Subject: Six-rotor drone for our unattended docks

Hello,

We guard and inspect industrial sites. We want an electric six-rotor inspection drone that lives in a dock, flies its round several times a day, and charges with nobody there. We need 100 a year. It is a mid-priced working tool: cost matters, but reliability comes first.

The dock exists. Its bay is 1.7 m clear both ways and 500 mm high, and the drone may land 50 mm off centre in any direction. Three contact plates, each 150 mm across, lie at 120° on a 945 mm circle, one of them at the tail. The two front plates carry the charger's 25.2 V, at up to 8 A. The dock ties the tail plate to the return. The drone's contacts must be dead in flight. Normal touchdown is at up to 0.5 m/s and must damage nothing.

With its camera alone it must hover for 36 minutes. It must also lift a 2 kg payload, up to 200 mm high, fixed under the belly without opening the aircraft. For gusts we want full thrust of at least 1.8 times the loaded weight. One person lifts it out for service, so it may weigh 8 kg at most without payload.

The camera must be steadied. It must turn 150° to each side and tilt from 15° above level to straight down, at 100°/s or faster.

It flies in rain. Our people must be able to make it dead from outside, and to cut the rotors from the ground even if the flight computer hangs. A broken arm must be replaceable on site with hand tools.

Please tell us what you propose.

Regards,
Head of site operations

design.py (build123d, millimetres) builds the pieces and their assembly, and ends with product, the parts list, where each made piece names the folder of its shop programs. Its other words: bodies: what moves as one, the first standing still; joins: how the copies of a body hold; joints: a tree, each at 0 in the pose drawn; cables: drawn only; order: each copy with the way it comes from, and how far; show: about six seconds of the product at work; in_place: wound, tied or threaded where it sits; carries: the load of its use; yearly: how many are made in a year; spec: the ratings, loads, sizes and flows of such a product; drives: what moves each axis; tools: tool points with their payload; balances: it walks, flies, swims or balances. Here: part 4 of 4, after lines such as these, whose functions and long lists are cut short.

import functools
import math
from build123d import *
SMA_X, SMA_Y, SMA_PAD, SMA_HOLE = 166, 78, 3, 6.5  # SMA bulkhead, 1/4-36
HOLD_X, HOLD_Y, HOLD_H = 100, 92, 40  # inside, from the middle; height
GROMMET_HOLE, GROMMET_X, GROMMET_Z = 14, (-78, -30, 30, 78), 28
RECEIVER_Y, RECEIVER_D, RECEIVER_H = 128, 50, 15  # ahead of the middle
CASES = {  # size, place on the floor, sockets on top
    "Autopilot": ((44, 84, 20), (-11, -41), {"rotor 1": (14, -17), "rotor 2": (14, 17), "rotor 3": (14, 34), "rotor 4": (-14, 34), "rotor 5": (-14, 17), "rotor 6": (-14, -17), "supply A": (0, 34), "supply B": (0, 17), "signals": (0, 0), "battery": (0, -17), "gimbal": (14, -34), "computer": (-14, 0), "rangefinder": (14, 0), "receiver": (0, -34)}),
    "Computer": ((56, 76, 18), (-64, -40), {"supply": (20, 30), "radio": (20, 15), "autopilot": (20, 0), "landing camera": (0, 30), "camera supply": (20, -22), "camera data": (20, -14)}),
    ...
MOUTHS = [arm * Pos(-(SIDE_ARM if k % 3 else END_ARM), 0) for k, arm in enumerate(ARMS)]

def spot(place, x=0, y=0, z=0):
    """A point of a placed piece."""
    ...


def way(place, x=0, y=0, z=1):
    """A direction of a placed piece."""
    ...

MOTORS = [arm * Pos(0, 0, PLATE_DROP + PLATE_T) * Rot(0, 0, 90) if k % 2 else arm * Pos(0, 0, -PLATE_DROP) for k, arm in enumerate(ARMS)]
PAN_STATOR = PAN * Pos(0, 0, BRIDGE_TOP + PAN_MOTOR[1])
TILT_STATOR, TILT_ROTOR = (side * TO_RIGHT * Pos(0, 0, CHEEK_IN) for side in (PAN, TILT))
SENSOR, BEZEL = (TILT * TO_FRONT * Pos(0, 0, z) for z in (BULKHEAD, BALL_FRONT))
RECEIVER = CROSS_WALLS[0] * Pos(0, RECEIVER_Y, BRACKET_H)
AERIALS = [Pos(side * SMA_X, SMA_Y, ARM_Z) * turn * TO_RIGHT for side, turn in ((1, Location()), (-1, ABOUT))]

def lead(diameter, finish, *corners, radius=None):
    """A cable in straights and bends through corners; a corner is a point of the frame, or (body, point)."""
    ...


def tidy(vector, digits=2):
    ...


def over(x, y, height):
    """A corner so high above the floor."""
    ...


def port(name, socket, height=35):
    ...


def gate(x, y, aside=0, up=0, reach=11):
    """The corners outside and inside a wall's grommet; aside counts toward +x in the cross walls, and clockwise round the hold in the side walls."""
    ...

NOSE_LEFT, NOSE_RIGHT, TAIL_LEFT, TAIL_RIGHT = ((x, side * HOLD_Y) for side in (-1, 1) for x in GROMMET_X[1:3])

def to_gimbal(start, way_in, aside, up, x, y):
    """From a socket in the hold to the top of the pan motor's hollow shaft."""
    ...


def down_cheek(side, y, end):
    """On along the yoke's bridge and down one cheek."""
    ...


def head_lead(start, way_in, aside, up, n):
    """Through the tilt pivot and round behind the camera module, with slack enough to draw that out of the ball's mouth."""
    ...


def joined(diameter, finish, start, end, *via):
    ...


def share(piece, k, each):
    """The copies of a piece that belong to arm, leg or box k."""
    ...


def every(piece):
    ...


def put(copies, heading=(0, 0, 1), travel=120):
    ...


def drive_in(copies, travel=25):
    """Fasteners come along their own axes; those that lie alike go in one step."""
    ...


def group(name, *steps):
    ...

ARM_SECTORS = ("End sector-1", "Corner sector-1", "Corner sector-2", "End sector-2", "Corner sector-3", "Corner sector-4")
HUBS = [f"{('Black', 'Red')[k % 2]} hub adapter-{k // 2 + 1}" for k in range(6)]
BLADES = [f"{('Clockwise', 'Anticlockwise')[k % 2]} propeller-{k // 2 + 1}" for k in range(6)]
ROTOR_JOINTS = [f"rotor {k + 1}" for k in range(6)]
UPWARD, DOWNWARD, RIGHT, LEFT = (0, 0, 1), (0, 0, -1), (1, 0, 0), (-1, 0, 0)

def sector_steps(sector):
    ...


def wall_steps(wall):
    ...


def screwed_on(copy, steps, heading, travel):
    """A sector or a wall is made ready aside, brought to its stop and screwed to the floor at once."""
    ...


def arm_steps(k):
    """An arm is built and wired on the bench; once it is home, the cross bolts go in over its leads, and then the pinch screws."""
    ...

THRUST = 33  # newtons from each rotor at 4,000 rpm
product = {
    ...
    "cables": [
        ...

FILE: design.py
        joined(1.6, "grey plastic", port("Autopilot", "receiver", 34), [RECEIVER.position, over(0, -RECEIVER_Y, GROMMET_Z)], *gate(*NOSE_LEFT, 3, 0, 7)[::-1], over(-30, -116, GROMMET_Z)),
        joined(1.6, "blue plastic", port("Computer", "radio", 38), port("Radio", "computer", 38)),
        joined(1.6, "grey plastic", port("Computer", "landing camera", 33), port("Landing camera", "lead", 26), *gate(*TAIL_LEFT, 0, -2)[::-1]),
        joined(1.8, "black plastic", port("Radio", "antenna 1", 27), [spot(AERIALS[0], 0, 0, -z) for z in (SMA_PAD + 8, 46)], *gate(HOLD_X, 0, -2.9, -1.4, 8)[::-1], over(116, 30, 24)),
        joined(1.8, "black plastic", port("Radio", "antenna 2", 27), [spot(AERIALS[1], 0, 0, -z) for z in (SMA_PAD + 8, 40)], over(50, 5, 27), *gate(-HOLD_X, 0, 2.9, -1.4, 8)[::-1], over(-122, 30, 24)),
        *(lead(1.3, "black plastic", *to_gimbal(port("Gimbal driver", socket, 26), NOSE_RIGHT, x, -2, x, -4.1)[:-1], spot(PAN_STATOR, x, -4.1)) for socket, x in (("pan motor", -0.8), ("pan encoder", 0.8))),
        *(lead(1.3, "black plastic", *to_gimbal(port("Gimbal driver", socket, 28), NOSE_RIGHT, y, 0, 1.2, y), *down_cheek(1, y, 3.2), ("yoke", spot(TILT_STATOR, -3.2, y, 0))) for socket, y in (("tilt motor", 0.8), ("tilt encoder", -0.8))),
        head_lead(port("Gimbal driver", "inertial sensor", 30), NOSE_RIGHT, 0, 2, 0),
        head_lead(port("Computer", "camera supply", 28), NOSE_LEFT, -1, 0, 1),
        head_lead(port("Computer", "camera data", 30), NOSE_LEFT, -1, -2, 2),
    ],
    "order": [
        {"put": ["Floor-1"]},
        put(every("Board standoff"), DOWNWARD, 10),
        *(step for n in (1, 2) for step in screwed_on(f"Side sector-{n}", sector_steps, UPWARD, 100)),
        *(step for n, side in ((1, -1), (2, 1)) for step in screwed_on(f"Cross wall-{n}", wall_steps, (0, side, 0), 30)),
        group("receiver", {"put": ["Receiver bracket-1"]}, put("Satellite receiver-1", travel=15)),
        put("@receiver", travel=100),
        *drive_in(every("Fitting screw")),
        *(step for n in (1, 2) for step in screwed_on(f"Side wall-{n}", wall_steps, UPWARD, 100)),
        *(step for n in (1, 2) for step in screwed_on(f"End sector-{n}", sector_steps, UPWARD, 100)),
        *(step for k in (1, 2, 4, 5) for step in screwed_on(ARM_SECTORS[k], sector_steps, way(MOUTHS[k], 1, 0, 0), 90)),
        *drive_in(every("Lower lap screw") + every("Lap screw") + every("Pillar screw")),
        *(step for k in range(6) for step in arm_steps(k)),
        *(put(f"Antenna-{n + 1}", way(aerial), 20) for n, aerial in enumerate(AERIALS)),
        put(["Grommet-1", "Arming switch-1", "Autopilot pad-1", *(f"{name}-1" for name in CASES if name != "Autopilot")]),
        put("Autopilot-1"),
        *drive_in(every("Case screw") + every("Switch nut")),
        group("board", {"put": ["Power board-1"]}, put("Battery socket-1", travel=10), put("Socket gasket-1", travel=15)),
        put("@board"),
        *drive_in(every("Board screw")),
        group(
            "head",
            {"put": ["Camera ball-1"]},
            drive_in(every("Sensor insert")),
            put(["Tilt stator-1", "Tilt rotor-1"], RIGHT, 20),
            drive_in(every("Tilt rotor screw"), 50),
            put(["Pivot bearing inner ring-1", "Pivot bearing outer ring-1"], LEFT, 15),
        ),
        group("bezel", {"put": ["Bezel-1"]}, put("Window-1", way(BEZEL), 15), put("Bezel seal-1", -way(BEZEL), 10)),
        group("plate", {"put": ["Gimbal plate-1"]}, put("Pan stop stud-1", travel=15)),
        group(
            "camera",
            {"put": ["Yoke-1"]},
            drive_in(every("Pivot insert") + every("Stop insert"), 10),
            put(["Pan stator-1", "Pan rotor-1"], travel=20),
            drive_in(every("Pan rotor screw")),
            put("@head", DOWNWARD, 80),
            drive_in(every("Tilt stator screw")),
            put("Tilt pivot-1", LEFT, 20),
            drive_in(every("Pivot screw") + every("Tilt stop screw")),
            put("Pivot liner-1", LEFT, 20),
            # The leads' small plugs are threaded from the pan shaft to the ball's mouth, and plugged into the module there.
            put("Camera module-1", way(SENSOR), 50),
            drive_in(every("Sensor screw")),
            {"put": ["Gap filler-1"], "in_place": "poured"},  # a bead round the lens barrel, which the bezel spreads
            put("@bezel", way(BEZEL), 15),
            put("Cheek cover-1", RIGHT, 15),
            put("Cheek cover-2", LEFT, 15),
            drive_in(every("Cover screw")),
            put("@plate", travel=15),
            drive_in(every("Pan stator screw")),
            put(share("Damper", 0, 4), travel=15),
        ),
        put("@camera", DOWNWARD, 30),
        {"put": ["Safety tie-1", "Safety tie-2"], "in_place": "tied"},
        put("Deck gasket-1", travel=60),
        group("deck", {"put": ["Deck-1"]}, put(["Hold vent-1", "Battery pad-1", "Stop pad-1", "Stop pad-2"], travel=20)),
        put("@deck", travel=60),
        *drive_in(every("Deck screw")),
        put("Battery-1", travel=70),
        {"put": ["Battery strap-1", "Battery strap-2"], "in_place": "tied"},
        put("Battery plug-1", travel=70),  # with the arming switch open, so that lid and propellers go on a dead aircraft
        put("Lid gasket-1", travel=60),
        *drive_in(every("Lid spacer")),
        group("lid", {"put": ["Lid-1"]}, put(["Lid vent-1", "Lid vent-2"], travel=15)),
        put("@lid", travel=70),
        *drive_in(every("Lid washer")),
        *drive_in(every("Lid screw")),
        put(HUBS, travel=20),
        *drive_in(every("Adapter screw")),
        put(BLADES, travel=20),
        *drive_in(every("Propeller screw")),
    ],
    "show": [
        {"move": {**dict.fromkeys(ROTOR_JOINTS, 720), "tilt": -40}, "seconds": 1.5, "steady": True},
        {"move": {**dict.fromkeys(ROTOR_JOINTS, 2160), "pan": 100, "tilt": 0}, "seconds": 1.5, "steady": True},
        {"move": {**dict.fromkeys(ROTOR_JOINTS, 4320), "pan": -100, "tilt": 60}, "seconds": 2, "steady": True},
        {"move": {**dict.fromkeys(ROTOR_JOINTS, 5400), "pan": 0, "tilt": 0}, "seconds": 1.2, "steady": True},
    ],
    "spec": {
        "grams": 6300,
        "volts": 22.2,
        "watts": 620,
        "run_hours": 0.6,
        "loads": [{"on": f"Motor mount-{k + 1}", "newtons": THRUST, "way": [0, 0, 1], "at": tidy(MOTORS[k].position)} for k in (0, 1)],
    },
}
